We need a coreless DC gearmotor for our machine-builder customers. They put it inside feeders, small valves and dosing pumps, where it creeps, stops and reverses all day, so an ordinary motor's cogging shows in the result. They run it dry and under covers, from their own 24 V H-bridge with current limit and fuse, and the budget is 17 W in when running continuously. They want about 72 rpm unloaded, 1.4 N m continuously and 4.9 N m at stall, both ways. Jams and hand-turning can put 6 N m on the shaft for a moment. Belts and couplings put up to 150 N across the shaft, anywhere along it, and up to 150 N along it, in or out. Play at the shaft should stay under 1.5 degrees.

It has to drop into machines that are already drawn. Their plates have an 18 mm locating hole that takes a pilot up to 4 mm long, and four M3 screws on a 24 mm circle. Couplings fit an 8 mm shaft with a flat 12 mm long, 7 mm over the flat, and need at least 15 mm of shaft beyond the pilot. Leads get soldered to standard 2.8 x 0.8 mm tabs. Some customers add their own encoder, so I want a 4 mm shaft end sticking out at least 5 mm at the back. Everything must fit in a 40 mm round space, 150 mm long including both shaft ends, and weigh under 550 g.

We expect to sell about 3,000 a year. It's a mid-priced product: it can cost more than a plain gearmotor, because people pay for the smooth running, but it isn't a servo drive. How it's made and who makes it is up to you.

## Design

**What the shaft asks of the motor**

I take 70% through the gears, an assumption to be tested. A motor turning 4,800 rpm unloaded needs 4,800 / 72 = 66.7:1, and the gears below give 66.2:1. It must then give 1.4 / (66 x 0.7) = 30 mN m continuously and 4.9 / (66 x 0.7) = about 106 mN m stalled.

4,800 rpm is 503 rad/s, so the winding's constant is 24 / 503 = 48 mN m/A. At 0.7 A that is 33 mN m, less about 3 for friction. The input is 24 x 0.7 = 16.8 W. Stall draws 2.3 A cold. With its copper 50 K warmer, the 10 ohm winding has 12 ohm: 24 / 12 = 2 A, which gives (2 x 0.048 - 0.003) x 66 x 0.7 = 4.3 N m. Stall also puts 53 W into 28 g of copper, about 5 K a second, so the buyer must still say how long it lasts, and the bridge must cut it off in time.

The other load cases are 6 N m from outside, and 150 N on the shaft, across its tip or along it.

**Getting 66:1 into a round space**

| Option | Result |
|---|---|
| Spur train | Even a 30 mm last wheel puts 6 / 0.015 = 400 N on one pair of teeth, and every shaft needs its own bearings. Loses. |
| Two planetary stages, 8.1:1 each | A 15-tooth sun needs a 107-tooth ring: 43 mm at module 0.4. Module 0.3 brings it to 32 mm, but about 39 mm with wall and screws, wider than the motor and 1 mm from the limit. Loses. |
| Three planetary stages | 4.8 x 3.714 x 3.714 = 66.2:1 in 30 mm. Chosen. |

All rings have 57 teeth at module 0.4. The pinion has 15 teeth, which would be undercut, so it gets a profile shift of +0.3, and its planets and ring get the opposite. The first stage therefore has a ring of its own. The other two stages (sun 21, planets 18) share one ring gear, which is also the outer wall.

**Teeth and pins at 6 N m**

- Each last-stage pin takes 6 / (3 x 0.0078) = 256 N, and each tooth contact half of that, 128 N.
- Planet tooth bending: 128 / (5.8 x 0.4 x 0.31) = about 180 MPa, low for case-hardened 16MnCr5.
- The 3 mm pin is held 3.4 mm from the planet's middle: 256 x 3.4 / 2.65 = about 330 MPa, which suits a hardened dowel.
- The first two carriers have no bearings. They float, so the mesh centres them and the three planets share the load.
- Play: the last stage gives (0.05 + 0.04) / 7.8 rad = 0.66 degrees, and the stages before it add 0.18 and 0.05. That makes about 0.9 degrees.

**A shaft that takes 150 N at its tip**

Two 8 x 16 x 5 ball bearings stand 10.4 mm apart, on either side of a 5 mm shoulder in the flange. The tip is 20.6 mm ahead of the front one, which takes 150 x 31 / 10.4 = 447 N against a static rating of about 590 N. Side by side, 5.4 mm apart, it would take 722 N, above that rating.

A pull goes straight to the shoulder. A push passes through the preload washer, which gives way above 19 N and lets the shaft back 0.2 mm. The last stage has 0.3 mm of axial float, so its planets are not clamped.

**Field and air gap**

The magnet stands still inside the cup-shaped winding, and the can returns the flux. The cup clears magnet and can by 0.35 mm each. The shaft has only 0.2 mm in the magnet's support tube, so it touches there before the winding can rub.

I weighed neodymium against AlNiCo. At an estimated 0.3 T in the gap, the can's 2 mm wall would already carry 0.3 x 14.45 / 2 = 2.2 T if no flux spread along it, and steel saturates near 2 T. A stronger magnet would gain little without a thicker can, so AlNiCo is enough. It must be magnetised inside the can, because it loses flux in the open.

**Brushes that reverse all day**

Copper-graphite stands stall current and reversals better than fine-wire brushes. A brush sliding in a tube would leave 6.2 mm for its spring, and dust would collect in the fit. I use pivoted arms instead.

The pivot lies 9 mm along the tangent at the contact, so the brush feeds almost radially. Friction has a lever of only 0.5 mm there, so the brush force hardly changes when the motor reverses. The torsion spring gives 4.75 N mm / 9 mm = 0.53 N on a new brush and about 0.41 N after 2 mm of wear. A 0.6 mm braid takes the current from arm to terminal, so none crosses the pivot.

One keyway in the can clocks both the magnetiser and the brush cover, which fixes the timing without adjustment.

**Materials and processes at 3,000 a year**

| Pieces | Material | Process |
|---|---|---|
| Can | mild steel, zinc plated | turned from tube, rim rolled at assembly |
| Front hub, rear boss, input housing | aluminium 6061-T6 | turned |
| Output flange, shaft collars | brass C360 | turned |
| Magnet cover | brass C260 | laser-cut |
| Motor shaft, output shaft | stainless 420 | turned, hardened, ground |
| Ring gear | stainless 420 | turned, broached |
| Input ring, two carriers | 42CrMo4 | turned, broached |
| Pinion, suns, planets | 16MnCr5 | turned, hobbed, hardened |
| Thrust washers | spring steel | blanked |
| Rotor disc | bakelite | moulded round shaft and bars |
| Commutator bars | copper | drawn profile, cut, skimmed on the rotor |
| Brush cover, insulating ring | PBT-GF30 V0 | injection moulded |
| Terminals, brush arms | brass C260 | stamped and bent |
| Brush pivots | stainless 304 | cold headed |
| Brush springs | stainless 301 | coiled |
| Case screws, M1.6 x 40 | 23MnB4 | headed, rolled, hardened |

The disc is a thermoset, so it keeps its hold on the bars while the winding's taps are soldered. The brush cover's wall has 1 degree of draft. Magnet, winding, brushes, bearings, planet pins, dowels, M2 screws, wave washers, shim and circlip are bought.

**Holding the case together**

Four case screws run from the flange to the housing. At 0.15 N m each clamps 0.15 / (0.2 x 0.0016) = 470 N. At the flange, friction then holds 4 x 470 x 0.15 x 0.0135 = 3.8 N m, short of 6. Two 2 mm dowels take the torque there: 6 / (2 x 0.0135) = 222 N each, or 71 MPa in shear. The joint behind sees only 6 / 13.8 = 0.43 N m, and friction is enough.

**Assembly and service**

1. Bond hub and magnet into the can, magnetise, and fit the front bearing.
2. Slide the finished rotor in from the rear.
3. Fit the cover while two pins through it hold the brushes back, then the rear bearing and collar.
4. Run the motor both ways, and only then roll and stake the rim.
5. Press on the pinion with the rear shaft end supported, screw on the housing, bond in the first ring and load its stage. Set the ring gear on and load the other two, all with grease.
6. Close with the flange, its shaft and bearings already fitted.

The gearhead can be reopened. The motor cannot, and the bonded first ring overhangs the heads of the M2 screws, so worn brushes mean a new motor with its input housing.

**Check against the brief**

| Target | Verdict |
|---|---|
| 24 V, 17 W | 16.8 W worked at the continuous load; to be tested |
| 72 rpm unloaded | 72.5 worked; depends on the field, to be tested |
| No cogging | met: no iron teeth turn in the field, only a round shaft; gear and brush ripple to be tested |
| Reversing all day | brush life not shown; wear over the 2 mm to be measured before release |
| 1.4 and 4.9 N m | 1.4 reached with no margin at 70% efficiency; 4.9 only cold, missed at 4.3 warm, so the winding needs less resistance; torque and winding temperature to be tested |
| 6 N m briefly | stresses above are moderate; load sharing to be tested |
| 150 N across | met statically, 447 of 590 N at the tip; life to be tested |
| 150 N along | carried both ways, with 0.2 mm of give inward; to be tested |
| Play under 1.5 degrees | about 0.9 worked; to be tested |
| 40 x 150 mm | met: 35 x 132.5 mm |
| Under 550 g | met: about 460 g, 275 for the motor and 185 for the gearhead |
| Pilot, M3 circle, shaft, tabs | sizes met: pilot 18 x 3.5 mm, four M3 on 24 mm, 8 mm shaft 17 mm beyond the pilot, flat 12 mm long and 7 mm over, tabs 2.8 x 0.76 mm before tinning; tolerances of pilot and shaft still to be set |
| Rear shaft end | met: 5.5 mm |
| Mid price | not costed; needs quotes for 3,000 a year |

Weak spots that I accept:
- The M1.6 x 40 screws are longer than any standard ones and must be made.
- The rotor needs balancing, which takes a special machine.
- Shields and close spigots keep grease in, but the unit is not watertight.
- Without a brake, the load can drive it backwards.

design.py (build123d, millimetres) builds the pieces and their assembly, and ends with product, the parts list, where each made piece names the folder of its shop programs. Its other words: bodies: what moves as one, the first standing still; joins: how the copies of a body hold; joints: a tree, each at 0 in the pose drawn; stops: copies that meet at the end of a range; couples: gears, screws, belts and cables; springs: their two ends; cables: drawn only; order: each copy with the way it comes from, and how far; show: about six seconds of the product at work; stands: false if it is held, hung or bolted down; mounted: what a wall, door or bench holds; planet: wheels on a carrier; yearly: how many are made in a year; spec: the ratings, loads, sizes and flows of such a product; drives: what moves each axis; tools: tool points with their payload. Part 1 of 2:

FILE: design.py
"""Coreless DC gearmotor, 24 V: a 35 mm ironless motor with graphite brushes and a 30 mm three-stage planetary gearhead.

Every piece has its z along the motor's axis, toward the output. Stations (names in _Z) count from the motor's front face.
"""
import math
from typing import NamedTuple

from build123d import *


# ---- Fits and edges
PRESS = 0.02  # interference of a pin in a reamed hole, and of a spline's teeth
COLLAR_PRESS, PINION_PRESS = 0.03, 0.012  # reamed and ground seats
LIGHT_PRESS = 0.01  # of a bearing's outer ring, which its preload holds on a shoulder, or a knurled pin in a moulding
BITE = 0.08  # of a terminal's sheared edges in their slot
SLIP = 0.03  # clearance of a pilot
SLIDE = 0.015  # clearance of a bearing's outer ring that a wave washer pushes along its seat
BOND = 0.06  # room for adhesive, on the diameter
MOULDED_PLAY = 0.2  # room in a moulding's seat, on the diameter
FLOAT = 0.1  # axial play between parts that rub
EDGE = 0.2  # broken edge
LEAD = 0.3  # lead-in chamfer
M1_6, M1_6_CORE, M1_6_CLEAR, M1_6_PITCH = 1.6, 1.25, 1.8, 0.35
M2, M2_CORE, M2_CLEAR, M2_PITCH = 2, 1.6, 2.2, 0.4
M2_HEAD_D, M2_HEAD_H, M2_SOCKET_DEPTH, HEX_KEY = 3.8, 2, 1.1, 1.5  # ISO 4762
M3, M3_CORE, M3_PITCH = 3, 2.5, 0.5

# ---- Can
CAN_D, MOTOR_L = 35, 57
NOSE_L, NECK_D, NECK_L, NOSE_R = 4.5, 31, 1.7, 1  # a taper, and a short neck with a rounded edge
SEAM_W, SEAM_DEPTH = 0.5, 0.2
CAN_L = 55  # from the nose to the seam, where the cover sits and the rim begins
RIM_STRAIGHT, RIM_R, RIM_TURN = 0.2, 1.8, 60
STAKES, STAKE_ANGLE, STAKE_R, STAKE_DEPTH = 4, 75, 1.4, 0.4
RIM_T = 0.7
CAN_BORE, NOSE_BORE, NOSE_WALL = 31, 26, 3.5
KEY_ANGLE, KEYWAY_R, KEYWAY_L, KEY_L = 90, 1, 2.5, 2  # one keyway clocks both the magnetiser and the brush cover
COVER_Z, COVER_T, RIM_BORE = -CAN_L, MOTOR_L - CAN_L, CAN_D - 2 * RIM_T
RIM_CENTRE = (CAN_D / 2 - RIM_R, -RIM_STRAIGHT)

# ---- Stator
MOTOR_PILOT_D, MOTOR_PILOT_L = 14, 2.5
HUB_D, HUB_T, PEDESTAL_D, HUB_RECESS = 28, 5, 16, 1
TUBE_BORE = 4.4  # the shaft meets it before the winding can touch magnet or can
MAGNET_D, MAGNET_BORE, MAGNET_L, MAGNET_Z = 26.8, 8, 35, -6.5
MAGNET_COVER_D, MAGNET_COVER_BORE, MAGNET_COVER_T = 26, 8.1, 0.3
MOTOR_SCREWS, MOTOR_SCREW_CIRCLE, MOTOR_SCREW_ANGLE, MOTOR_SCREW_L = 6, 20, 15, 8
TUBE_END_Z = MAGNET_Z - MAGNET_L - MAGNET_COVER_T


class Bearing(NamedTuple):
    bore: float
    outside: float
    width: float
    inner_land: float  # outside of the inner ring
    outer_land: float  # bore of the outer ring, and of the shoulder that it bears on


class Wave(NamedTuple):
    bore: float
    outside: float
    strip: float
    free: float
    fitted: float


MOTOR_BEARING = Bearing(4, 11, 4, 6.2, 9)  # 694-2Z
OUTPUT_BEARING = Bearing(8, 16, 5, 10.6, 13.6)  # 688-2Z
SHIELD_SET_BACK, RACEWAY_DEPTH, RACEWAY_W = 0.3, 0.4, 1.6
MOTOR_WAVE, OUTPUT_WAVE = Wave(8, 10.5, 0.1, 0.6, 0.3), Wave(12, 15.5, 0.2, 0.8, 0.4)  # 4 N and 19 N

# ---- Rotor
SHAFT_D, STUB_L = 4, 5.5
SHAFT_TIP_D, KNURL_D, KNURL_L = 3, 4.2, 8.5
WINDING_D, WINDING_BORE, WINDING_L, WINDING_Z = 30.3, 27.5, 40, -6
SKEW, STRANDS, STRAND_DEPTH = 180, 18, 0.15  # each leg runs half way round from rim to rim
TAP_D, TAP_FOOT_W, TAP_FOOT_L = 0.5, 1.4, 2
BARS, COMMUTATOR_D, BAR_L, BAR_GAP, BAR_Z = 9, 9, 9.5, 0.5, -44
BAR_D, TRACK_L = 9.3, 5.6  # over the bars as moulded, and the length of the track that is skimmed from them
BAR_STUB = 1.5  # by which a bar stands in the mould, faced off with the skim
CORE_D, BAR_ROOT_R, BAR_NECK_W, BAR_ROOT_W = 7.8, 3.3, 0.6, 1.1  # the bars' dovetails
DISC_Z, DISC_RIM_T, DISC_WEB_T, DISC_HUB_D = -42.5, 1.5, 1.6, 11
INSULATOR_D, INSULATOR_T = 8.4, 1
COLLAR_D, COLLAR_L = 6, 1.5
DISC_REAR_Z = WINDING_Z - WINDING_L + TAP_D
BAR_END_Z = BAR_Z - BAR_L

# ---- Brush cover and brush gear
BOSS_D, BOSS_L = 14, 4
BOSS_SHOULDER, BOSS_GROOVE_D, BOSS_GROOVE_W = 1, 13, 1.3
BOSS_SQUEEZE = 0.01  # what the shrinking cover takes off the bearing seat
COVER_FACE_D, COVER_HUB_D, COVER_WALL, COVER_WALL_H = 30.4, 17, 1, 8
DRAFT, ROOT_R = 1, 0.4  # of the mouldings
BRUSH_L, BRUSH_W, BRUSH_H, BRUSH_Z = 3.5, 3, 4, -50.3
ARM_T, ARM_BEND_R, ARM_H, ARM_TIP, EAR_R, EAR_HOLE = 0.46, 0.4, 5.8, 3.5, 1.7, 1.7
PIVOT_AT = (5, -9)  # by the tangent at the contact: the brush feeds radially, and stays within 1 degree of neutral as it wears
WEB_X, ARM_CRANK = -2.7, 45  # the web's face toward the commutator, from the pivot, and the bend from web to paddle
PIVOT_D, PIVOT_L, PIVOT_HEAD_D, PIVOT_HEAD_T = 1.5, 9, 2.6, 0.6
PIVOT_POST_D, ARM_CORNER, ARM_PLAY, ARM_RELIEF, PADDLE_H = 4, 0.5, 0.25, 0.9, 5.4
ARM_LIFT = 29.5  # degrees from the commutator to the cover's wall
PARK_HOLE, PARK_Y, PARK_LIFT = 1.2, 2.6, 12  # pins through the cover hold the arms' tips back while it goes on
SPRING_WIRE, SPRING_R, SPRING_PITCH, SPRING_TURNS, SPRING_PRELOAD = 0.4, 1.15, 0.5, 7, 60  # 0.53 N on a new brush, 0.41 on a worn one, either way round
SPRING_LONG_HEADING, SPRING_SHORT_HEADING = 55, 20
TAB_AT, TAB_W, TAB_T, TAB_L, TAB_ANGLE = (-2.5, -10.5), 2.8, 0.76, 7, 75  # 2.8 x 0.8 tab, DIN 46244
TAB_BEND_R, TAB_RISE, TAB_EYE, TAB_LEG_W, TAB_LEG_L, TAB_POST_H = 0.8, 0.5, 1.2, 2, 7, 1.5
TAB_CORNER, TAB_EYE_INSET, TAB_POST_WALL, TAB_LUG_W, TAB_LUG_L = 1, 1.6, 1.2, 0.4, 0.6
BRAID_D, BRAID_BOW, BRAID_HEADING = 0.6, (-0.7, -6.5), 200
ARM_X = COMMUTATOR_D / 2 + BRUSH_L
PIVOT_Z = BRUSH_Z + ARM_H / 2 + ARM_PLAY
PIVOT_POST_H = BRUSH_Z - ARM_H / 2 - ARM_PLAY - COVER_Z

# ---- Gearhead, outside
GEARHEAD_D, HOUSING_L, RING_L, FLANGE_L = 30, 19, 20.5, 6
PILOT_D, PILOT_L = 18, 3.5
CASE_SCREWS, CASE_SCREW_CIRCLE, NOTCH_W, NOTCH_DEPTH = 4, 27, 3.2, 2
CASE_HEAD_D, CASE_HEAD_H, CASE_SOCKET_DEPTH = 3, 1.6, 0.8  # the head of ISO 4762 M1.6
CLOCK = 30  # the notches' angle about the axis
OUTPUT_D = 8
OUTPUT_L, FLAT_L, OVER_FLAT, TIP_CHAMFER = 17, 12, 7, 0.5
MOUNT_HOLES, MOUNT_CIRCLE, MOUNT_ANGLE, MOUNT_THREAD, MOUNT_DEPTH = 4, 24, 45, 4, 5  # 4 x M3 on PCD 24
FLANGE_Z = HOUSING_L + RING_L

# ---- Gearhead, inside
MODULE, PRESSURE_ANGLE, RING_TEETH, PLANETS = 0.4, 20, 57, 3
BACKLASH = 0.025  # taken off every tooth
RING_ADDENDUM = 0.7  # in modules: short, so that the tips clear the planets' roots
SUN_SET_BACK = 0.2  # of each sun's face behind its planets', so that no sun bears on the next
PIN_D, PIN_PLAY, CARRIER_D, SPLINE_D = 3, 0.04, 21.5, 8.5
WASHER_D, WASHER_BORE, WASHER_T = 21.7, 9.5, 0.3
HOUSING_FLOOR_Z, SEAT_D, INPUT_RING_L, RING_SPIGOT_L = 6.3, 26, 5, 7.5
MOTOR_HEAD_Z, COUNTERBORE_D = 3.5, 4.2
CASE_SCREW_L, CASE_SHANK_D, CASE_ROLLED_L, GROOVE_R = 40, 1.4, 8, 1.2
SPIGOT_D, SPIGOT_L, SPIGOT_SEAT_L = 24, 7, 7.5
FLANGE_SHOULDER = 5  # between the output bearings: 150 N on the flat puts 360 N on the front one, which bears 590 at rest
DOWELS, DOWEL_D, DOWEL_L, DOWEL_ANGLE, DOWEL_DEPTH = 2, 2, 6, 22.5, 4
PINION_L, OUTPUT_SHOULDER_D, OUTPUT_SHOULDER_L = 4.5, 10, 0.5
SHIM_D, SHIM_T = 10, 0.2  # the shim is picked from 0.1 to 0.4 to set the preload
CLIP_GROOVE_D, CLIP_GROOVE_W, CLIP_T = 7.6, 0.9, 0.8  # DIN 471 for an 8 mm shaft
CLIP_D, CLIP_OFFSET, CLIP_LUG_AT, CLIP_LUG_D, CLIP_EYE, CLIP_GAP = 10, 0.3, (5.2, 1.6), 2.6, 1.2, 0.8


class Stage(NamedTuple):
    sun: int
    shift: float  # of the sun; planets and ring have the opposite
    width: float
    plate: float  # thickness of the carrier
    z: float  # rear face of the thrust washer

    @property
    def planet(self):
        return (RING_TEETH - self.sun) // 2

    @property
    def ratio(self):
        return 1 + RING_TEETH / self.sun

    @property
    def orbit(self):
        return MODULE * (self.sun + self.planet) / 2

    @property
    def planet_z(self):
        return self.z + WASHER_T + FLOAT

    @property
    def plate_z(self):
        return self.planet_z + self.width + FLOAT

    @property
    def end_z(self):
        return self.plate_z + self.plate


STAGE_1 = Stage(15, 0.3, 3.5, 2.5, HOUSING_FLOOR_Z)
STAGE_2 = Stage(21, 0, 4.5, 3.5, STAGE_1.end_z + FLOAT)
STAGE_3 = Stage(21, 0, 6, 4, STAGE_2.end_z + FLOAT)
STAGES = (STAGE_1, STAGE_2, STAGE_3)
RATIO = math.prod(stage.ratio for stage in STAGES)
PINION_Z = STAGE_1.planet_z + STAGE_1.width - SUN_SET_BACK - PINION_L
REAR_OUTPUT_BEARING_Z = FLANGE_Z - SPIGOT_L
OUTPUT_WAVE_Z = REAR_OUTPUT_BEARING_Z + OUTPUT_BEARING.width + FLANGE_SHOULDER
SHIM_Z = OUTPUT_WAVE_Z + OUTPUT_WAVE.fitted + OUTPUT_BEARING.width
OUTPUT_TIP_Z = FLANGE_Z + FLANGE_L + PILOT_L + OUTPUT_L
FRONT_BEARING_Z, REAR_BEARING_Z = MOTOR_PILOT_L - MOTOR_BEARING.width, COVER_Z - MOTOR_WAVE.fitted - MOTOR_BEARING.width


# ---- Sketch helpers
def polar(r, degrees):
    return r * math.cos(math.radians(degrees)), r * math.sin(math.radians(degrees))


def chamfered(corners):
    """The points (r, z) of a half section from its corners (d, z) or (d, z, chamfer)."""
    points = [Vector(c[0] / 2, c[1]) for c in corners]
    out = []
    for k, (corner, p) in enumerate(zip(corners, points)):
        ways = [(points[k - 1] - p), (points[(k + 1) % len(points)] - p)]
        out += [p + way.normalized() * corner[2] for way in ways] if len(corner) > 2 else [p]
    return [(p.X, p.Y) for p in out]


def half_section(corners):
    """A turned piece's half section, in the plane XZ."""
    return Plane.XZ * Face(Wire.make_polygon(chamfered(corners)))


def bush(bore, outside, length, inner=LEAD, outer=EDGE):
    return [(bore, 0, inner), (outside, 0, outer), (outside, length, outer), (bore, length, inner)]


def tip_d(teeth, shift=0):
    return MODULE * (teeth + 2 + 2 * shift)


def ring_bore(stage):
    return MODULE * (RING_TEETH - 2 * stage.shift - 2 * RING_ADDENDUM)


def toothed(teeth, shift, root_r, tip_r, thinner, turn=0):
    """An involute outline between two radii, with a tooth at the angle turn."""
    alpha = math.radians(PRESSURE_ANGLE)
    base_r = MODULE * teeth / 2 * math.cos(alpha)
    thickness = MODULE * (math.pi / 2 + 2 * shift * math.tan(alpha)) - thinner

    def flank(r, middle, side):
        roll = math.acos(min(base_r / r, 1))
        half = thickness / (MODULE * teeth) + math.tan(alpha) - alpha - math.tan(roll) + roll
        return polar(r, middle + side * math.degrees(half))

    low, pitch, edges = max(base_r, root_r), 360 / teeth, []
    radii = (low, low + 0.4 * (tip_r - low), tip_r)
    for middle in (turn + k * pitch for k in range(teeth)):
        for side in (-1, 1):
            edges.append(Edge.make_three_point_arc(*(flank(r, middle, side) for r in radii)))
            if low > root_r:
                edges.append(Edge.make_line(flank(root_r, middle, side), flank(low, middle, side)))
        edges.append(Edge.make_three_point_arc(flank(tip_r, middle, -1), polar(tip_r, middle), flank(tip_r, middle, 1)))
        edges.append(Edge.make_three_point_arc(flank(root_r, middle, 1), polar(root_r, middle + pitch / 2), flank(root_r, middle + pitch, -1)))
    return Face(Wire(edges))


def spur(teeth, shift=0):
    tip_r = tip_d(teeth, shift) / 2
    return toothed(teeth, shift, tip_r - 2.25 * MODULE, tip_r, BACKLASH)


def ring_opening(stage):
    """The opening of an internal gear, phased to a planet on +x."""
    root_r = MODULE * (RING_TEETH / 2 - stage.shift + 1.25)
    return toothed(RING_TEETH, -stage.shift, ring_bore(stage) / 2, root_r, -BACKLASH, 0 if stage.planet % 2 else 180 / RING_TEETH)


def spline_opening(stage):
    """The hole in a carrier that grips the shortened teeth of this stage's sun by their tips and flanks."""
    return toothed(stage.sun, 0, MODULE * (stage.sun / 2 - 1), (SPLINE_D - 2 * PRESS) / 2, BACKLASH + PRESS)


def bar_section():
    """A commutator bar on +x, before it is skimmed: a sector of the track with a dovetail under it."""
    track_r, core_r = BAR_D / 2, CORE_D / 2
    side = lambda r: polar(r, 180 / BARS - math.degrees(math.asin(BAR_GAP / 2 / r)))
    neck = polar(core_r, math.degrees(math.asin(BAR_NECK_W / 2 / core_r)))
    under = polar(core_r, 90 / BARS)
    root = (BAR_ROOT_R, BAR_ROOT_W / 2)
    flip = lambda p: (p[0], -p[1])
    edges = [Edge.make_three_point_arc(flip(side(track_r)), (track_r, 0), side(track_r)), Edge.make_line(root, flip(root))]
    for f in (tuple, flip):
        edges += [Edge.make_line(f(side(track_r)), f(side(core_r))), Edge.make_three_point_arc(f(side(core_r)), f(under), f(neck)), Edge.make_line(f(neck), f(root))]
    return Face(Wire(edges))


def rim_point(r, degrees):
    """A point of the can's rolled rim, in the half section."""
    x, z = polar(r, -degrees)
    return RIM_CENTRE[0] + x, RIM_CENTRE[1] + z


def stake_places():
    x, z = rim_point(RIM_R + STAKE_R - STAKE_DEPTH, 45)
    return [Rot(0, 0, STAKE_ANGLE + k * 360 / STAKES) * Pos(x, 0, z) for k in range(STAKES)]


def drafted(depth):
    """What the draft takes off a diameter over this depth."""
    return 2 * depth * math.tan(math.radians(DRAFT))


WALL_OUTSIDE_R = (CAN_BORE - MOULDED_PLAY) / 2
WALL_INSIDE_R = WALL_OUTSIDE_R - COVER_WALL - drafted(COVER_WALL_H) / 2

# ---- Half sections of the turned pieces
RIM_L = RIM_STRAIGHT + math.radians(RIM_TURN) * (RIM_R - RIM_T / 2)
CAN_SECTION = [
    (NOSE_BORE, CAN_L, EDGE), (NECK_D, CAN_L), (NECK_D, CAN_L - NECK_L), (CAN_D, CAN_L - NOSE_L), (CAN_D, -RIM_L), (RIM_BORE, -RIM_L),
    (RIM_BORE, 0), (CAN_BORE, 0, LEAD), (CAN_BORE, CAN_L - NOSE_WALL), (NOSE_BORE, CAN_L - NOSE_WALL, LEAD)]
HUB_SECTION = [
    (MOTOR_BEARING.outside - LIGHT_PRESS, MOTOR_PILOT_L, LEAD), (MOTOR_PILOT_D - SLIP, MOTOR_PILOT_L, LEAD), (MOTOR_PILOT_D - SLIP, 0),
    (NOSE_BORE - BOND, 0, LEAD), (NOSE_BORE - BOND, -NOSE_WALL), (HUB_D, -NOSE_WALL, EDGE), (HUB_D, -HUB_T, EDGE),
    (PEDESTAL_D, -HUB_T), (PEDESTAL_D, MAGNET_Z, EDGE), (MAGNET_BORE - BOND, MAGNET_Z), (MAGNET_BORE - BOND, TUBE_END_Z, LEAD),
    (TUBE_BORE, TUBE_END_Z, 2 * LEAD), (TUBE_BORE, FRONT_BEARING_Z - HUB_RECESS), (MOTOR_BEARING.outer_land, FRONT_BEARING_Z - HUB_RECESS),
    (MOTOR_BEARING.outer_land, FRONT_BEARING_Z), (MOTOR_BEARING.outside - LIGHT_PRESS, FRONT_BEARING_Z)]
SHAFT_END_Z, SHAFT_TIP_Z = -MOTOR_L - BOSS_L - STUB_L, PINION_Z + PINION_L - FLOAT
SHAFT_SECTION = [
    (0, SHAFT_TIP_Z), (SHAFT_TIP_D + PINION_PRESS, SHAFT_TIP_Z, LEAD), (SHAFT_TIP_D + PINION_PRESS, PINION_Z), (SHAFT_D, PINION_Z, EDGE / 2),
    (SHAFT_D, BAR_Z), (KNURL_D, BAR_Z), (KNURL_D, BAR_Z - KNURL_L), (SHAFT_D, BAR_Z - KNURL_L), (SHAFT_D, SHAFT_END_Z, LEAD), (0, SHAFT_END_Z)]
SKIM_SECTION = [
    (COMMUTATOR_D - 2 * EDGE, 0), (COMMUTATOR_D, EDGE), (COMMUTATOR_D, TRACK_L), (BAR_D + 2 * FLOAT, TRACK_L + (BAR_D - COMMUTATOR_D) / 2 + FLOAT), (BAR_D + 2 * FLOAT, 0)]
BOSS_SEAT_D = MOTOR_BEARING.outside + SLIDE + BOSS_SQUEEZE
BOSS_GROOVE_Z = (BOSS_SHOULDER - COVER_T - BOSS_GROOVE_W) / 2
BOSS_SECTION = [
    (MOTOR_BEARING.outer_land, BOSS_SHOULDER, EDGE), (BOSS_D, BOSS_SHOULDER), (BOSS_D, -COVER_T - BOSS_L, LEAD),
    (BOSS_SEAT_D, -COVER_T - BOSS_L, LEAD), (BOSS_SEAT_D, 0), (MOTOR_BEARING.outer_land, 0)]
PIVOT_SECTION = [(0, PIVOT_HEAD_T), (PIVOT_HEAD_D, PIVOT_HEAD_T, EDGE), (PIVOT_HEAD_D, 0), (PIVOT_D, 0), (PIVOT_D, -PIVOT_L, EDGE), (0, -PIVOT_L)]
COLLAR_SECTION = bush(SHAFT_D - COLLAR_PRESS, COLLAR_D, COLLAR_L, EDGE, EDGE)
HOUSING_SECTION = [
    (MOTOR_PILOT_D, 0, LEAD), (GEARHEAD_D, 0, LEAD), (GEARHEAD_D, HOUSING_L, EDGE), (SEAT_D, HOUSING_L, LEAD),
    (SEAT_D, HOUSING_FLOOR_Z), (MOTOR_PILOT_D, HOUSING_FLOOR_Z, EDGE)]
INPUT_RING_SECTION = bush(ring_bore(STAGE_1), SEAT_D - SLIP, INPUT_RING_L, LEAD, LEAD)
RING_SECTION = [
    (ring_bore(STAGE_2), -RING_SPIGOT_L, LEAD), (SEAT_D - SLIP, -RING_SPIGOT_L, LEAD), (SEAT_D - SLIP, 0), (GEARHEAD_D, 0, EDGE),
    (GEARHEAD_D, RING_L, EDGE), (SPIGOT_D, RING_L, EDGE), (SPIGOT_D, RING_L - SPIGOT_SEAT_L), (ring_bore(STAGE_2), RING_L - SPIGOT_SEAT_L, LEAD)]
FLANGE_SEATS = (OUTPUT_BEARING.width - SPIGOT_L, OUTPUT_WAVE_Z - FLANGE_Z)
FLANGE_SECTION = [
    (OUTPUT_BEARING.outside - LIGHT_PRESS, -SPIGOT_L, LEAD), (SPIGOT_D - SLIP, -SPIGOT_L, LEAD), (SPIGOT_D - SLIP, 0), (GEARHEAD_D, 0, EDGE),
    (GEARHEAD_D, FLANGE_L, LEAD), (PILOT_D, FLANGE_L), (PILOT_D, FLANGE_L + PILOT_L, LEAD), (OUTPUT_BEARING.outside + SLIDE, FLANGE_L + PILOT_L, LEAD),
    (OUTPUT_BEARING.outside + SLIDE, FLANGE_SEATS[1]), (OUTPUT_BEARING.outer_land, FLANGE_SEATS[1]),
    (OUTPUT_BEARING.outer_land, FLANGE_SEATS[0]), (OUTPUT_BEARING.outside - LIGHT_PRESS, FLANGE_SEATS[0])]
OUTPUT_SHAFT_L, JOURNAL_Z = OUTPUT_TIP_Z - STAGE_3.plate_z, STAGE_3.plate + OUTPUT_SHOULDER_L
CLIP_GROOVE_Z = SHIM_Z + SHIM_T + CLIP_T - CLIP_GROOVE_W - STAGE_3.plate_z
OUTPUT_SECTION = [
    (0, 0), (CARRIER_D, 0, EDGE), (CARRIER_D, STAGE_3.plate, EDGE), (OUTPUT_SHOULDER_D, STAGE_3.plate), (OUTPUT_SHOULDER_D, JOURNAL_Z),
    (OUTPUT_D, JOURNAL_Z), (OUTPUT_D, OUTPUT_SHAFT_L, TIP_CHAMFER), (0, OUTPUT_SHAFT_L)]
CASE_SCREW_SECTION = [
    (0, CASE_HEAD_H), (CASE_HEAD_D, CASE_HEAD_H, EDGE), (CASE_HEAD_D, 0), (CASE_SHANK_D, 0), (CASE_SHANK_D, CASE_ROLLED_L - CASE_SCREW_L),
    (M1_6, CASE_ROLLED_L - CASE_SCREW_L), (M1_6, -CASE_SCREW_L, EDGE), (0, -CASE_SCREW_L)]
MOTOR_SCREW_SECTION = [(0, M2_HEAD_H), (M2_HEAD_D, M2_HEAD_H, EDGE), (M2_HEAD_D, 0), (M2, 0), (M2, -MOTOR_SCREW_L, EDGE), (0, -MOTOR_SCREW_L)]
PINION_SECTION = bush(SHAFT_TIP_D, tip_d(STAGE_1.sun, STAGE_1.shift), PINION_L)


def planet_section(stage):
    return bush(PIN_D + PIN_PLAY, tip_d(stage.planet, -stage.shift), stage.width)


def carrier_section(stage, driven):
    return bush(MODULE * (driven.sun - 2), CARRIER_D, stage.plate)


def sun_section(stage, before):
    """The sun of this stage, whose shortened teeth stand in the carrier of the stage before."""
    length = stage.planet_z + stage.width - SUN_SET_BACK - before.plate_z
    return [(0, 0), (SPLINE_D, 0, LEAD), (SPLINE_D, before.plate), (tip_d(stage.sun), before.plate), (tip_d(stage.sun), length, EDGE), (0, length)]


# ---- Motor: stator
def make_can_blank():
    """The can with its rim still straight. Origin, as for brush cover and boss: on the cover's seat."""
    with BuildPart() as can:
        revolve(half_section(CAN_SECTION), Axis.Z)
        fillet(can.edges().filter_by(GeomType.CIRCLE).group_by(Axis.Z)[-1].sort_by(SortBy.RADIUS)[-1], NOSE_R)
        with BuildSketch():
            Circle(CAN_D)
            Circle(CAN_D / 2 - SEAM_DEPTH, mode=Mode.SUBTRACT)
        extrude(amount=SEAM_W, mode=Mode.SUBTRACT)
        with PolarLocations(CAN_BORE / 2, 1, KEY_ANGLE):
            Cylinder(KEYWAY_R, KEYWAY_L, align=(Align.CENTER, Align.CENTER, Align.MIN), mode=Mode.SUBTRACT)
    return can.part


def make_can():
    blank = make_can_blank()
    with BuildPart() as dimples:  # the metal that the stakes push into the cover
        with BuildSketch(Plane.XZ):
            Polygon(RIM_CENTRE, *(rim_point(RIM_R - RIM_T / 2, angle) for angle in (RIM_TURN - 3, RIM_TURN / 2, 3)), align=None)
        revolve(axis=Axis.Z)
        stakes = [place * Solid.make_sphere(STAKE_R + RIM_T) for place in stake_places()]
        add(Compound(stakes), mode=Mode.INTERSECT)
    with BuildPart() as can:
        add(blank)
        split(bisect_by=Plane.XY.offset(RIM_CENTRE[1]), keep=Keep.TOP)
        with BuildSketch(Plane.XZ):
            with BuildLine():
                for r in (RIM_R, RIM_R - RIM_T):
                    CenterArc(RIM_CENTRE, r, 0, -RIM_TURN)
                for angle in (0, RIM_TURN):
                    Line(rim_point(RIM_R, angle), rim_point(RIM_R - RIM_T, angle))
            make_face()
        revolve(axis=Axis.Z)
        add(dimples.part)
        with Locations(*stake_places()):
            Sphere(STAKE_R, mode=Mode.SUBTRACT)
    return can.part


def make_front_hub():
    """Bonded in the can's nose, so that the bearing seat keeps its size; its collar and the input housing shut the nose in."""
    with BuildPart() as hub:
        revolve(half_section(HUB_SECTION), Axis.Z)
        with PolarLocations(MOTOR_SCREW_CIRCLE / 2, MOTOR_SCREWS, MOTOR_SCREW_ANGLE):
            Hole(M2 / 2, HUB_T)
    return hub.part


def make_magnet():
    with BuildPart() as magnet:
        revolve(half_section(bush(MAGNET_BORE, MAGNET_D, MAGNET_L, LEAD, LEAD)), Axis.Z)
    return magnet.part


def make_washer(bore, outside, thickness):
    with BuildPart() as washer:
        with BuildSketch():
            Circle(outside / 2)
            Circle(bore / 2, mode=Mode.SUBTRACT)
        extrude(amount=thickness)
    return washer.part


def make_magnet_cover():
    return make_washer(MAGNET_COVER_BORE, MAGNET_COVER_D, MAGNET_COVER_T)


# ---- Motor: rotor
def make_motor_shaft():
    # The knurl is drawn as a plain band
    with BuildPart() as shaft:
        revolve(half_section(SHAFT_SECTION), Axis.Z)
    return shaft.part


def strands(d, depth):
    """One surface of the winding, with a furrow between each two bundles of wire."""
    pitch, furrow = 360 / STRANDS, 1.5
    edges = []
    for a in (k * pitch + pitch / 2 for k in range(STRANDS)):
        edges.append(Edge.make_three_point_arc(polar(d / 2, a - furrow), polar(d / 2 + depth, a), polar(d / 2, a + furrow)))
        edges.append(Edge.make_three_point_arc(polar(d / 2, a + furrow), polar(d / 2, a + pitch / 2), polar(d / 2, a + pitch - furrow)))
    return Face(Wire(edges))


def make_winding():
    """Nine coils in a closed ring, with a tap from each joint to a bar."""
    # The wires are drawn as the slanted bundles of the outer layer
    with BuildPart() as winding:
        add(Solid.extrude_linear_with_rotation(strands(WINDING_D, -STRAND_DEPTH), (0, 0, 0), (0, 0, WINDING_L), SKEW))
        Cylinder(WINDING_BORE / 2, 2 * WINDING_L + 2, mode=Mode.SUBTRACT)
        with BuildSketch():
            with PolarLocations((WINDING_BORE + BAR_D) / 4, BARS):
                Rectangle((WINDING_BORE - BAR_D) / 2 + TAP_D, TAP_D)
            Circle(BAR_D / 2, mode=Mode.SUBTRACT)
        extrude(amount=TAP_D)
        with BuildSketch(Plane.XY.offset(TAP_D)):  # each tap ends in a soldered foot on its bar
            with PolarLocations(BAR_D / 2, BARS):
                Rectangle(2 * TAP_D, TAP_FOOT_W)
            Circle(BAR_D / 2, mode=Mode.SUBTRACT)
        extrude(amount=-TAP_FOOT_L)
    return winding.part


def make_bar_blank():
    with BuildPart() as bar:
        extrude(Pos(0, 0, -BAR_STUB) * bar_section(), BAR_STUB + BAR_L, dir=(0, 0, 1))
    return bar.part


def make_commutator_bar():
    """The track is skimmed on the finished rotor; the land under the tap keeps its stock."""
    blank = make_bar_blank()
    with BuildPart() as bar:
        add(blank)
        split(bisect_by=Plane.XY, keep=Keep.TOP)
        revolve(half_section(SKIM_SECTION), Axis.Z, mode=Mode.SUBTRACT)
    return bar.part


def bar_places():
    """In the rotor disc, whose origin is on its rear face."""
    return [Pos(0, 0, BAR_END_Z - DISC_REAR_Z) * Rot(0, 0, k * 360 / BARS) for k in range(BARS)]


def disc_inserts():
    bar = make_bar_blank()
    return [Pos(0, 0, -DISC_REAR_Z) * make_motor_shaft(), *(place * bar for place in bar_places())]


def disc_body():
    """The rotor disc before the shaft and the bars take their room."""
    rim_d, height, core_end = WINDING_BORE - MOULDED_PLAY, DISC_Z - DISC_REAR_Z, BAR_END_Z - DISC_REAR_Z
    dish = height - DISC_WEB_T
    with BuildPart() as disc:
        revolve(half_section([
            (0, height), (DISC_HUB_D, height), (DISC_HUB_D + 2 * dish, DISC_WEB_T), (rim_d - 2 * DISC_RIM_T - dish, DISC_WEB_T), (rim_d - 2 * DISC_RIM_T, height),
            (rim_d, height), (rim_d, 0, LEAD), (CORE_D, 0), (CORE_D, core_end), (0, core_end)]), Axis.Z)
        fillet([e for e in disc.edges().filter_by(GeomType.CIRCLE) if abs(e.center().Z - DISC_WEB_T) < 1e-6], 2 * ROOT_R)
    return disc.part


def make_rotor_disc():
    body, inserts = disc_body(), disc_inserts()
    with BuildPart() as disc:
        add(body)
        add(inserts, mode=Mode.SUBTRACT)
    return disc.part


def make_insulating_ring():
    """Keeps brush dust from the rear bearing."""
    with BuildPart() as ring:
        revolve(half_section([(SHAFT_D + MOULDED_PLAY, 0), (INSULATOR_D, 0, LEAD), (INSULATOR_D, INSULATOR_T), (SHAFT_D + MOULDED_PLAY, INSULATOR_T)]), Axis.Z)
    return ring.part


def make_shaft_collar():
    with BuildPart() as collar:
        revolve(half_section(COLLAR_SECTION), Axis.Z)
    return collar.part


# ---- Motor: brush cover and brush gear
def make_rear_boss():
    with BuildPart() as boss:
        revolve(half_section(BOSS_SECTION), Axis.Z)
        with BuildSketch(Plane.XY.offset(BOSS_GROOVE_Z)):
            Circle(BOSS_D)
            Circle(BOSS_GROOVE_D / 2, mode=Mode.SUBTRACT)
        extrude(amount=BOSS_GROOVE_W, mode=Mode.SUBTRACT)
    return boss.part


def both_sides(point):
    return [point, (-point[0], -point[1])]


def cover_body():
    """The brush cover before the bearing boss, pivots and terminals take their room."""
    corner_r, taper = RIM_R - RIM_T, drafted(COVER_WALL_H) / 2
    with BuildPart() as cover:
        with BuildSketch(Plane.XZ) as section:
            with BuildLine():
                corner = CenterArc(RIM_CENTRE, corner_r, 0, -90)
                Polyline(corner @ 1, (COVER_FACE_D / 2 + EDGE, RIM_CENTRE[1] - corner_r), (COVER_FACE_D / 2, -COVER_T), (0, -COVER_T), (0, BOSS_SHOULDER),
                         (COVER_HUB_D / 2, BOSS_SHOULDER), (COVER_HUB_D / 2 + LEAD, 0), (WALL_INSIDE_R - taper, 0), (WALL_INSIDE_R, COVER_WALL_H),
                         (WALL_INSIDE_R + COVER_WALL - LEAD, COVER_WALL_H), (WALL_INSIDE_R + COVER_WALL, COVER_WALL_H - 2 * LEAD), (WALL_OUTSIDE_R, 0), (RIM_BORE / 2, 0), corner @ 0)
            make_face()
            fillet([v for v in section.vertices() if abs(v.Y) < 1e-6 and v.X < WALL_INSIDE_R], ROOT_R)
        revolve(axis=Axis.Z)
        with Locations(*stake_places()):
            Sphere(STAKE_R + RIM_T, mode=Mode.SUBTRACT)
        with BuildSketch():
            with Locations(*both_sides(PIVOT_AT)):
                Circle(PIVOT_POST_D / 2 + LEAD)
        extrude(amount=PIVOT_POST_H, taper=2 * DRAFT)
        with BuildSketch():
            with Locations(*both_sides(TAB_AT)):
                RectangleRounded(TAB_T + 2 * TAB_POST_WALL, TAB_LEG_W + 2 * TAB_POST_WALL, 1)
        extrude(amount=TAB_POST_H, taper=2 * DRAFT)
        with BuildSketch():
            with PolarLocations(CAN_BORE / 2, 1, KEY_ANGLE):
                Circle(KEYWAY_R - MOULDED_PLAY / 2)
        key = extrude(amount=KEY_L - 2 * LEAD, taper=DRAFT)
        extrude(key.faces().sort_by(Axis.Z)[-1], 2 * LEAD, taper=30)
    return cover.part


def park_place():
    """Where a pin stands against the tip of the lifted arm."""
    pin = Vector(ARM_X - PARK_HOLE / 2, PARK_Y) - Vector(PIVOT_AT)
    place = Vector(PIVOT_AT) + pin.rotate(Axis.Z, -PARK_LIFT)
    return place.X, place.Y


def cover_pins():
    """The tight holes for the pivots, the slots for the terminals, and the holes for the pins that hold the brushes back."""
    with BuildPart() as pins:
        with BuildSketch(Plane.XY.offset(PIVOT_POST_H)):
            with Locations(*both_sides(PIVOT_AT)):
                Circle((PIVOT_D - LIGHT_PRESS) / 2)
        extrude(amount=PIVOT_Z - PIVOT_L - COVER_Z - PIVOT_POST_H)
        with BuildSketch(Plane.XY.offset(TAB_POST_H)):
            with Locations(*both_sides(TAB_AT)):
                Rectangle(TAB_T, TAB_LEG_W - BITE)
        extrude(amount=-COVER_T - TAB_POST_H)
        with BuildSketch():
            with Locations(*both_sides(park_place())):
                Circle(PARK_HOLE / 2)
        extrude(amount=-COVER_T)
    return pins.part


def make_brush_cover():
    body, boss, pins = cover_body(), make_rear_boss(), cover_pins()
    with BuildPart() as cover:
        add(body)
        add([boss, pins], mode=Mode.SUBTRACT)
        Hole(BOSS_GROOVE_D / 2)
    return cover.part


def make_terminal_blank():
    """Origin: the middle of the leg, on the cover's rear face. The leg points to +z, and the tab bends toward -x."""
    centre = (-TAB_T / 2 - TAB_BEND_R, -TAB_RISE)
    root = Vector(centre[0], 0, centre[1]) + Vector(math.cos(math.radians(TAB_ANGLE)), 0, -math.sin(math.radians(TAB_ANGLE))) * TAB_BEND_R
    with BuildPart() as terminal:
        with BuildSketch(Plane.YZ):
            Polygon((-TAB_W / 2, -TAB_RISE), (TAB_W / 2, -TAB_RISE), (TAB_W / 2, 0), (TAB_LEG_W / 2, 0), (TAB_LEG_W / 2, TAB_LEG_L - 2 * LEAD), (TAB_LEG_W / 2 - LEAD, TAB_LEG_L),
                    (LEAD - TAB_LEG_W / 2, TAB_LEG_L), (-TAB_LEG_W / 2, TAB_LEG_L - 2 * LEAD), (-TAB_LEG_W / 2, 0), (-TAB_W / 2, 0), align=None)
        extrude(amount=TAB_T / 2, both=True)
        revolve(terminal.faces().sort_by(Axis.Z)[0], Axis((centre[0], 0, centre[1]), (0, 1, 0)), TAB_ANGLE)
        along = (-math.sin(math.radians(TAB_ANGLE)), 0, -math.cos(math.radians(TAB_ANGLE)))
        with BuildSketch(Plane(root, along, root - Vector(centre[0], 0, centre[1]))) as tab:
            Rectangle(TAB_L, TAB_W, align=(Align.MIN, Align.CENTER))
            fillet(tab.vertices().group_by(Axis.X)[-1], TAB_CORNER)
            with Locations((TAB_L - TAB_EYE_INSET, 0)):
                Circle(TAB_EYE / 2, mode=Mode.SUBTRACT)
        extrude(amount=TAB_T)
    return terminal.part


def make_terminal():
    """Both edges of the leg are staked out over the cover's post."""
    blank, edge, root = make_terminal_blank(), TAB_LEG_W / 2, COVER_T + TAB_POST_H + TAB_LUG_L
    with BuildPart() as terminal:
        add(blank)
        for way, mode in ((1, Mode.ADD), (-1, Mode.SUBTRACT)):
            with BuildSketch(Plane.YZ):
                Polygon((edge, root), (edge, root - way * TAB_LUG_L), (edge + way * TAB_LUG_W, root - way * TAB_LUG_L), align=None)
                mirror(about=Plane.YZ)
            extrude(amount=TAB_T / 2, both=True, mode=mode)
    return terminal.part


def make_brush():
    """Origin: on the commutator's axis."""
    with BuildPart() as brush:
        with BuildSketch():
            Rectangle(ARM_X, BRUSH_W, align=(Align.MIN, Align.CENTER))
            Circle(COMMUTATOR_D / 2, mode=Mode.SUBTRACT)
        extrude(amount=BRUSH_H / 2, both=True)
    return brush.part


WEB_H = ARM_H - 2 * (ARM_BEND_R + ARM_T)
CRANK = math.radians(ARM_CRANK)
KNEE_Y = (ARM_X - PIVOT_AT[0] - WEB_X * math.cos(CRANK)) / math.sin(CRANK)  # where the faces of web and paddle would meet
WEB_L = KNEE_Y - ARM_BEND_R * math.tan(CRANK / 2)
PADDLE_L = ARM_TIP - PIVOT_AT[1] - KNEE_Y * math.cos(CRANK) + WEB_X * math.sin(CRANK) - ARM_BEND_R * math.tan(CRANK / 2)


def make_brush_arm():
    """Origin: on the pivot. A web along +y, with two ears bent away from it, takes the spring's long leg; a cranked paddle carries the brush."""
    knee = Axis((WEB_X - ARM_BEND_R, WEB_L, 0), (0, 0, 1))
    with BuildPart() as arm:
        with BuildSketch(Plane.XZ) as channel:
            for inset, mode in ((0, Mode.ADD), (ARM_T, Mode.SUBTRACT)):
                with Locations((WEB_X + inset, 0)):
                    RectangleRounded(-3 * WEB_X, ARM_H - 2 * inset, ARM_BEND_R + ARM_T - inset, align=(Align.MIN, Align.CENTER), mode=mode)
        extrude(amount=EAR_R, both=True)
        with BuildSketch():
            Rectangle(-WEB_X, 2 * EAR_R, align=(Align.MAX, Align.CENTER))
            Circle(EAR_R)
            Circle(EAR_HOLE / 2, mode=Mode.SUBTRACT)
        extrude(amount=ARM_H, both=True, mode=Mode.INTERSECT)
        with BuildSketch(Plane.YZ.offset(WEB_X)):
            with Locations((EAR_R, 0)):
                Rectangle(ARM_RELIEF, WEB_H, align=(Align.MIN, Align.CENTER))
            with Locations((EAR_R + ARM_RELIEF, 0)):
                Rectangle(WEB_L - EAR_R - ARM_RELIEF, PADDLE_H, align=(Align.MIN, Align.CENTER))
        extrude(amount=ARM_T)
        revolve(arm.faces().sort_by(Axis.Y)[-1], knee, ARM_CRANK)
        outward = Vector(*polar(1, ARM_CRANK))
        with BuildSketch(Plane(knee.position + outward * ARM_BEND_R, polar(1, 90 + ARM_CRANK), outward)) as paddle:
            Rectangle(PADDLE_L, PADDLE_H, align=(Align.MIN, Align.CENTER))
            fillet(paddle.vertices().group_by(Axis.X)[-1], ARM_CORNER)
        extrude(amount=ARM_T)
    return arm.part


def make_brush_pivot():
    with BuildPart() as pivot:
        revolve(half_section(PIVOT_SECTION), Axis.Z)
    return pivot.part


SPRING_WRAP = 360 * SPRING_TURNS + (SPRING_SHORT_HEADING - SPRING_LONG_HEADING + 180)
SPRING_H = SPRING_PITCH * SPRING_WRAP / 360


def spring_legs():
    """Root and tip of the long leg, which lies on the arm's web, and of the short one, which bears on the cover's wall."""
    long_root = Vector(*polar(SPRING_R, SPRING_LONG_HEADING + 90), -SPRING_H / 2)
    long_way = Vector(*polar(1, SPRING_LONG_HEADING))
    across_web = Vector(*polar(1, -ARM_CRANK))
    long_l = (WEB_X + ARM_T + SPRING_WIRE / 2 - long_root.dot(across_web)) / long_way.dot(across_web)
    short_root = Vector(*polar(SPRING_R, SPRING_SHORT_HEADING - 90), SPRING_H / 2)
    short_way, start = Vector(*polar(1, SPRING_SHORT_HEADING)), Vector(short_root.X + PIVOT_AT[0], short_root.Y + PIVOT_AT[1])
    wall_r = WALL_INSIDE_R - SPRING_WIRE / 2
    short_l = math.sqrt(start.dot(short_way) ** 2 + wall_r**2 - start.length**2) - start.dot(short_way)
    return (long_root, long_root + long_way * long_l), (short_root, short_root + short_way * short_l)


def make_brush_spring():
    """Origin: on the pivot. The load winds it tighter."""
    (long_root, long_tip), (short_root, short_tip) = spring_legs()
    steps = round(SPRING_WRAP / 60)
    turns = [Vector(*polar(SPRING_R, SPRING_LONG_HEADING + 90 + SPRING_WRAP * k / steps), SPRING_H * (k / steps - 0.5)) for k in range(steps + 1)]
    rise = SPRING_PITCH / (2 * math.pi)
    ways = [long_root - long_tip, *(Vector(-p.Y, p.X, rise) for p in turns[1:-1]), short_tip - short_root]
    coil = [Edge.make_spline(turns[k:k + 2], ways[k:k + 2]) for k in range(steps)]
    path = Wire([Edge.make_line(long_tip, long_root), *coil, Edge.make_line(short_root, short_tip)])
    with BuildPart() as spring:
        with BuildSketch(Plane(long_tip, z_dir=long_root - long_tip)):
            Circle(SPRING_WIRE / 2)
        sweep(path=path)
    return spring.part


# ---- Gearhead: housings
def make_input_housing():
    with BuildPart() as housing:
        revolve(half_section(HOUSING_SECTION), Axis.Z)
        with Locations((0, 0, HOUSING_FLOOR_Z)):
            with PolarLocations(MOTOR_SCREW_CIRCLE / 2, MOTOR_SCREWS, MOTOR_SCREW_ANGLE):
                CounterBoreHole(M2_CLEAR / 2, COUNTERBORE_D / 2, HOUSING_FLOOR_Z - MOTOR_HEAD_Z)
            with PolarLocations(CASE_SCREW_CIRCLE / 2, CASE_SCREWS):
                Cylinder(M1_6_CLEAR / 2, HOUSING_L, align=(Align.CENTER, Align.CENTER, Align.MIN), mode=Mode.SUBTRACT)
                Hole(M1_6 / 2)
    return housing.part


GROOVE_CIRCLE = CASE_SCREW_CIRCLE - M1_6_CLEAR + 2 * GROOVE_R


def make_input_ring():
    """Bonded, so that it stays round and leaves the housing's thin wall unstrained. The case screws pass in its four grooves."""
    with BuildPart() as ring:
        revolve(half_section(INPUT_RING_SECTION), Axis.Z)
        extrude(ring_opening(STAGE_1), INPUT_RING_L, dir=(0, 0, 1), mode=Mode.SUBTRACT)
        with PolarLocations(GROOVE_CIRCLE / 2, CASE_SCREWS):
            Hole(GROOVE_R)
    return ring.part


def make_ring_gear():
    with BuildPart() as ring:
        revolve(half_section(RING_SECTION), Axis.Z)
        extrude(ring_opening(STAGE_2), RING_L, dir=(0, 0, 1), both=True, mode=Mode.SUBTRACT)
        with PolarLocations(CASE_SCREW_CIRCLE / 2, CASE_SCREWS):
            Hole(M1_6_CLEAR / 2)
        with PolarLocations(GROOVE_CIRCLE / 2, CASE_SCREWS):
            Cylinder(GROOVE_R, RING_SPIGOT_L, align=(Align.CENTER, Align.CENTER, Align.MAX), mode=Mode.SUBTRACT)
        with Locations((0, 0, RING_L)), PolarLocations(CASE_SCREW_CIRCLE / 2, DOWELS, DOWEL_ANGLE):
            Hole((DOWEL_D + SLIP) / 2, DOWEL_DEPTH)
    return ring.part


def make_output_flange():
    with BuildPart() as flange:
        revolve(half_section(FLANGE_SECTION), Axis.Z)
        with BuildSketch(Plane.XY.offset(FLANGE_L)):
            with PolarLocations(CASE_SCREW_CIRCLE / 2 + NOTCH_W / 2, CASE_SCREWS):
                SlotCenterToCenter(NOTCH_W, NOTCH_W)
        extrude(amount=-NOTCH_DEPTH, mode=Mode.SUBTRACT)
        with PolarLocations(CASE_SCREW_CIRCLE / 2, CASE_SCREWS):
            Hole(M1_6_CLEAR / 2)
        with Locations((0, 0, FLANGE_L)), PolarLocations(MOUNT_CIRCLE / 2, MOUNT_HOLES, MOUNT_ANGLE):
            Hole(M3 / 2, MOUNT_THREAD)
            Hole(M3_CORE / 2, MOUNT_DEPTH)
        with PolarLocations(CASE_SCREW_CIRCLE / 2, DOWELS, DOWEL_ANGLE):
            Hole(DOWEL_D / 2, DOWEL_DEPTH)  # H7 for an m6 dowel, which lies shut in between flange and ring
    return flange.part


def make_cap_screw(section, socket_depth):
    with BuildPart() as screw:
        revolve(half_section(section), Axis.Z)
        with BuildSketch(Plane.XY.offset(section[0][1])):
            RegularPolygon(HEX_KEY / 2, 6, major_radius=False)
        extrude(amount=-socket_depth, mode=Mode.SUBTRACT)
    return screw.part


def make_case_screw():
    """Longer than any standard M1.6 screw."""
    return make_cap_screw(CASE_SCREW_SECTION, CASE_SOCKET_DEPTH)


# ---- Gearhead: train
def make_gear(section, teeth, shift=0):
    """A turned blank with its teeth hobbed from end to end."""
    with BuildPart() as gear:
        revolve(half_section(section), Axis.Z)
        extrude(spur(teeth, shift), max(corner[1] for corner in section), dir=(0, 0, 1), mode=Mode.INTERSECT)
    return gear.part


def make_pinion():
    return make_gear(PINION_SECTION, STAGE_1.sun, STAGE_1.shift)


def make_first_planet():
    return make_gear(planet_section(STAGE_1), STAGE_1.planet, -STAGE_1.shift)


def make_second_planet():
    return make_gear(planet_section(STAGE_2), STAGE_2.planet)


def make_third_planet():
    return make_gear(planet_section(STAGE_3), STAGE_3.planet)


def make_second_sun():
    return make_gear(sun_section(STAGE_2, STAGE_1), STAGE_2.sun)


def make_third_sun():
    return make_gear(sun_section(STAGE_3, STAGE_2), STAGE_3.sun)


def make_carrier(stage, driven):
    with BuildPart() as carrier:
        revolve(half_section(carrier_section(stage, driven)), Axis.Z)
        extrude(spline_opening(driven), stage.plate, dir=(0, 0, 1), mode=Mode.SUBTRACT)
        with Locations(Rot(180, 0, 0)), PolarLocations(stage.orbit, PLANETS):
            CounterSinkHole((PIN_D - PRESS) / 2, PIN_D / 2 + LEAD, counter_sink_angle=90)
    return carrier.part


def make_first_carrier():
    return make_carrier(STAGE_1, STAGE_2)


def make_second_carrier():
    return make_carrier(STAGE_2, STAGE_3)


def make_thrust_washer():
    return make_washer(WASHER_BORE, WASHER_D, WASHER_T)


def make_output_shaft():
    """In one piece with the third carrier."""
    with BuildPart() as shaft:
        revolve(half_section(OUTPUT_SECTION), Axis.Z)
        with BuildSketch(Plane.XY.offset(CLIP_GROOVE_Z), Plane.XY.offset(JOURNAL_Z)):  # the circlip's groove, and the same as the grinding wheel's run-out
            Circle(OUTPUT_D)
            Circle(CLIP_GROOVE_D / 2, mode=Mode.SUBTRACT)
        extrude(amount=CLIP_GROOVE_W, mode=Mode.SUBTRACT)
        with Locations((0, OUTPUT_D / 2 - OVER_FLAT, OUTPUT_SHAFT_L)):
            Box(OUTPUT_D, OUTPUT_D, FLAT_L, align=(Align.CENTER, Align.MAX, Align.MAX), mode=Mode.SUBTRACT)
        with Locations(Rot(180, 0, 0)), PolarLocations(STAGE_3.orbit, PLANETS):
            CounterSinkHole((PIN_D - PRESS) / 2, PIN_D / 2 + LEAD, counter_sink_angle=90)
    return shaft.part


# ---- Standard parts
def raceway(b):
    near, far, floor = (b.width - RACEWAY_W) / 2, (b.width + RACEWAY_W) / 2, b.inner_land - 2 * RACEWAY_DEPTH
    return [(b.inner_land, near), (floor, near), (floor, far), (b.inner_land, far)]


def make_inner_ring(b):
    with BuildPart() as ring:
        revolve(half_section([(b.bore, 0, 0.15), (b.inner_land, 0), *raceway(b), (b.inner_land, b.width), (b.bore, b.width, 0.15)]), Axis.Z)
    return ring.part


def make_outer_ring(b):
    # In one with its balls and shields
    bore, near, far = b.inner_land + FLOAT, SHIELD_SET_BACK, b.width - SHIELD_SET_BACK
    balls = [(d + FLOAT, z + math.copysign(PRESS, b.width / 2 - z)) for d, z in reversed(raceway(b))]
    with BuildPart() as ring:
        revolve(half_section([(bore, near), (b.outer_land, near), (b.outer_land, 0), (b.outside, 0, EDGE), (b.outside, b.width, EDGE), (b.outer_land, b.width), (b.outer_land, far), (bore, far), *balls]), Axis.Z)
    return ring.part


def make_wave_washer(wave):
    # Three waves, drawn as a plain ring of the fitted height
    return make_washer(wave.bore, wave.outside, wave.fitted)


def make_pin(d, length):
    with BuildPart() as pin:
        revolve(half_section([(0, 0), (d, 0, d / 10), (d, length, d / 10), (0, length)]), Axis.Z)
    return pin.part


def make_motor_screw():
    return make_cap_screw(MOTOR_SCREW_SECTION, M2_SOCKET_DEPTH)


def make_circlip():
    with BuildPart() as clip:
        with BuildSketch():
            with Locations((-CLIP_OFFSET, 0)):
                Circle(CLIP_D / 2)
            with Locations(CLIP_LUG_AT, (CLIP_LUG_AT[0], -CLIP_LUG_AT[1])):
                Circle(CLIP_LUG_D / 2)
                Circle(CLIP_EYE / 2, mode=Mode.SUBTRACT)
            Circle(CLIP_GROOVE_D / 2, mode=Mode.SUBTRACT)
            Rectangle(OUTPUT_D, CLIP_GAP, align=(Align.MIN, Align.CENTER), mode=Mode.SUBTRACT)
        extrude(amount=CLIP_T)
    return clip.part

# ---- Places: the unit lies on its can, with the output toward +y
LYING = Pos(0, 0, CAN_D / 2) * Rot(-90, 0, 0)
FRONT, REAR = [0, 1, 0], [0, -1, 0]
SIDES = (0, 180)


def at(z, turn=0, x=0, y=0):
    return LYING * Rot(0, 0, turn) * Pos(x, y, z)


def around(z, circle, count, first=0):
    return [at(z, CLOCK + first + k * 360 / count, circle / 2) for k in range(count)]


def arm_place(side):
    return at(BRUSH_Z, side, *PIVOT_AT) * Rot(0, 0, -ARM_CRANK)


def planet_places(stage):
    return [place * Rot(0, 0, 0 if stage.planet % 2 else 180 / stage.planet) for place in around(stage.planet_z, 2 * stage.orbit, PLANETS)]


def pin_places(stage):
    return around(stage.plate_z - stage.width, 2 * stage.orbit, PLANETS)


def point(place, local=(0, 0, 0)):
    return [round(v, 3) for v in (place * Pos(local)).position]


def way(place, local):
    return [round(b - a, 3) for a, b in zip(point(place), point(place, local))]


if __name__ == "__main__":
    bar, collar, washer = make_commutator_bar(), make_shaft_collar(), make_thrust_washer()
    terminal, brush, arm, pivot, spring = make_terminal(), make_brush(), make_brush_arm(), make_brush_pivot(), make_brush_spring()
    planets = make_first_planet(), make_second_planet(), make_third_planet()
    pins = [make_pin(PIN_D, stage.width + stage.plate) for stage in STAGES]
    motor_screw, case_screw = make_motor_screw(), make_case_screw()
    dowel = make_pin(DOWEL_D, DOWEL_L)
    motor_inner, motor_outer = make_inner_ring(MOTOR_BEARING), make_outer_ring(MOTOR_BEARING)
    output_inner, output_outer = make_inner_ring(OUTPUT_BEARING), make_outer_ring(OUTPUT_BEARING)
    motor_bearings = at(FRONT_BEARING_Z), at(REAR_BEARING_Z)
    output_bearings = at(REAR_OUTPUT_BEARING_Z), at(OUTPUT_WAVE_Z + OUTPUT_WAVE.fitted)
    assembly = Compound(children=[
        at(COVER_Z) * make_can(),  # Can-1
        at(0, CLOCK) * make_front_hub(),  # Front hub-1
        at(MAGNET_Z - MAGNET_L) * make_magnet(),  # Magnet-1
        at(TUBE_END_Z) * make_magnet_cover(),  # Magnet cover-1
        at(0) * make_motor_shaft(),  # Motor shaft-1
        at(DISC_REAR_Z) * make_rotor_disc(),  # Rotor disc-1
        *[at(DISC_REAR_Z) * place * bar for place in bar_places()],  # Commutator bar
        at(WINDING_Z - WINDING_L) * make_winding(),  # Winding-1
        at(BAR_END_Z - INSULATOR_T) * make_insulating_ring(),  # Insulating ring-1
        *[place * motor_inner for place in motor_bearings],  # Motor bearing inner ring
        *[place * motor_outer for place in motor_bearings],  # Motor bearing outer ring
        at(REAR_BEARING_Z + MOTOR_BEARING.width) * make_wave_washer(MOTOR_WAVE),  # Motor wave washer-1
        *[at(z) * collar for z in (MOTOR_PILOT_L, REAR_BEARING_Z - COLLAR_L)],  # Shaft collar
        at(COVER_Z) * make_brush_cover(),  # Brush cover-1
        at(COVER_Z) * make_rear_boss(),  # Rear boss-1
        *[at(-MOTOR_L, side, *TAB_AT) * terminal for side in SIDES],  # Terminal
        *[at(BRUSH_Z, side) * brush for side in SIDES],  # Brush
        *[arm_place(side) * arm for side in SIDES],  # Brush arm
        *[at(PIVOT_Z, side, *PIVOT_AT) * pivot for side in SIDES],  # Brush pivot
        *[at(BRUSH_Z, side, *PIVOT_AT) * spring for side in SIDES],  # Brush spring
        at(PINION_Z, CLOCK) * make_pinion(),  # Pinion-1
        at(0, CLOCK) * make_input_housing(),  # Input housing-1
        *[place * motor_screw for place in around(MOTOR_HEAD_Z, MOTOR_SCREW_CIRCLE, MOTOR_SCREWS, MOTOR_SCREW_ANGLE)],  # Motor screw
        at(HOUSING_FLOOR_Z, CLOCK) * make_input_ring(),  # Input ring-1
        *[at(stage.z) * washer for stage in STAGES],  # Thrust washer
        *[place * planets[0] for place in planet_places(STAGE_1)],  # First planet
        *[place * pins[0] for place in pin_places(STAGE_1)],  # First planet pin
        at(STAGE_1.plate_z, CLOCK) * make_first_carrier(),  # First carrier-1
        at(STAGE_1.plate_z, CLOCK) * make_second_sun(),  # Second sun-1
        *[place * planets[1] for place in planet_places(STAGE_2)],  # Second planet
        *[place * pins[1] for place in pin_places(STAGE_2)],  # Second planet pin
        at(STAGE_2.plate_z, CLOCK) * make_second_carrier(),  # Second carrier-1
        at(STAGE_2.plate_z, CLOCK) * make_third_sun(),  # Third sun-1
        *[place * planets[2] for place in planet_places(STAGE_3)],  # Third planet
        *[place * pins[2] for place in pin_places(STAGE_3)],  # Third planet pin
        at(STAGE_3.plate_z, CLOCK) * make_output_shaft(),  # Output shaft-1
        at(HOUSING_L, CLOCK) * make_ring_gear(),  # Ring gear-1
        at(FLANGE_Z, CLOCK) * make_output_flange(),  # Output flange-1
        *[place * dowel for place in around(FLANGE_Z - DOWEL_L / 2, CASE_SCREW_CIRCLE, DOWELS, DOWEL_ANGLE)],  # Dowel
        *[place * output_inner for place in output_bearings],  # Output bearing inner ring
        *[place * output_outer for place in output_bearings],  # Output bearing outer ring
        at(OUTPUT_WAVE_Z) * make_wave_washer(OUTPUT_WAVE),  # Output wave washer-1
        at(SHIM_Z) * make_washer(OUTPUT_D + FLOAT, SHIM_D, SHIM_T),  # Shim-1
        at(SHIM_Z + SHIM_T) * make_circlip(),  # Circlip-1
        *[place * case_screw for place in around(FLANGE_Z + FLANGE_L - NOTCH_DEPTH, CASE_SCREW_CIRCLE, CASE_SCREWS)],  # Case screw
    ])


# ---- The product
def copies(name, count):
    return [f"{name}-{k + 1}" for k in range(count)]


def made(name, material, finish, **more):
    return {name: {"folder": name.lower().replace(" ", "_"), "material": material, "finish": finish, **more}}


def bought(name, sold_as, material, finish, **more):
    return {name: {"bought": sold_as, "material": material, "finish": finish, **more}}


def wave_name(wave):
    return f"wave washer {wave.bore} x {wave.outside} x {wave.strip} for bearing preload, free height {wave.free}"


def put(what, side, travel):
    return {"put": [what] if isinstance(what, str) else what, "from": side, "travel": travel}


def braid(k):
    """From the web of a brush arm, beside its pivot, in a slack bow to the leg of its terminal."""
    arm, place, z = arm_place(SIDES[k]), at(0, SIDES[k]), -MOTOR_L + TAB_LEG_L - 1
    return {"d": BRAID_D, "finish": "copper", "through": [
        [f"brush arm {k + 1}", point(arm, (WEB_X, 0, z - BRUSH_Z)), way(arm, (-1, 0, 0))],
        ["frame", point(place, (*BRAID_BOW, z)), way(place, (*polar(1, BRAID_HEADING), 0))],
        ["frame", point(place, (TAB_AT[0], TAB_AT[1] + TAB_LEG_W / 2, z)), way(place, (0, -1, 0))]]}


ORDINALS = ("First", "Second", "Third")
CARRIERS = ("first carrier", "second carrier", "output")
SUNS = ("Pinion-1", "Second sun-1", "Third sun-1")
RINGS = ("Input ring-1", "Ring gear-1", "Ring gear-1")
PLATES = ("First carrier-1", "Second carrier-1", "Output shaft-1")
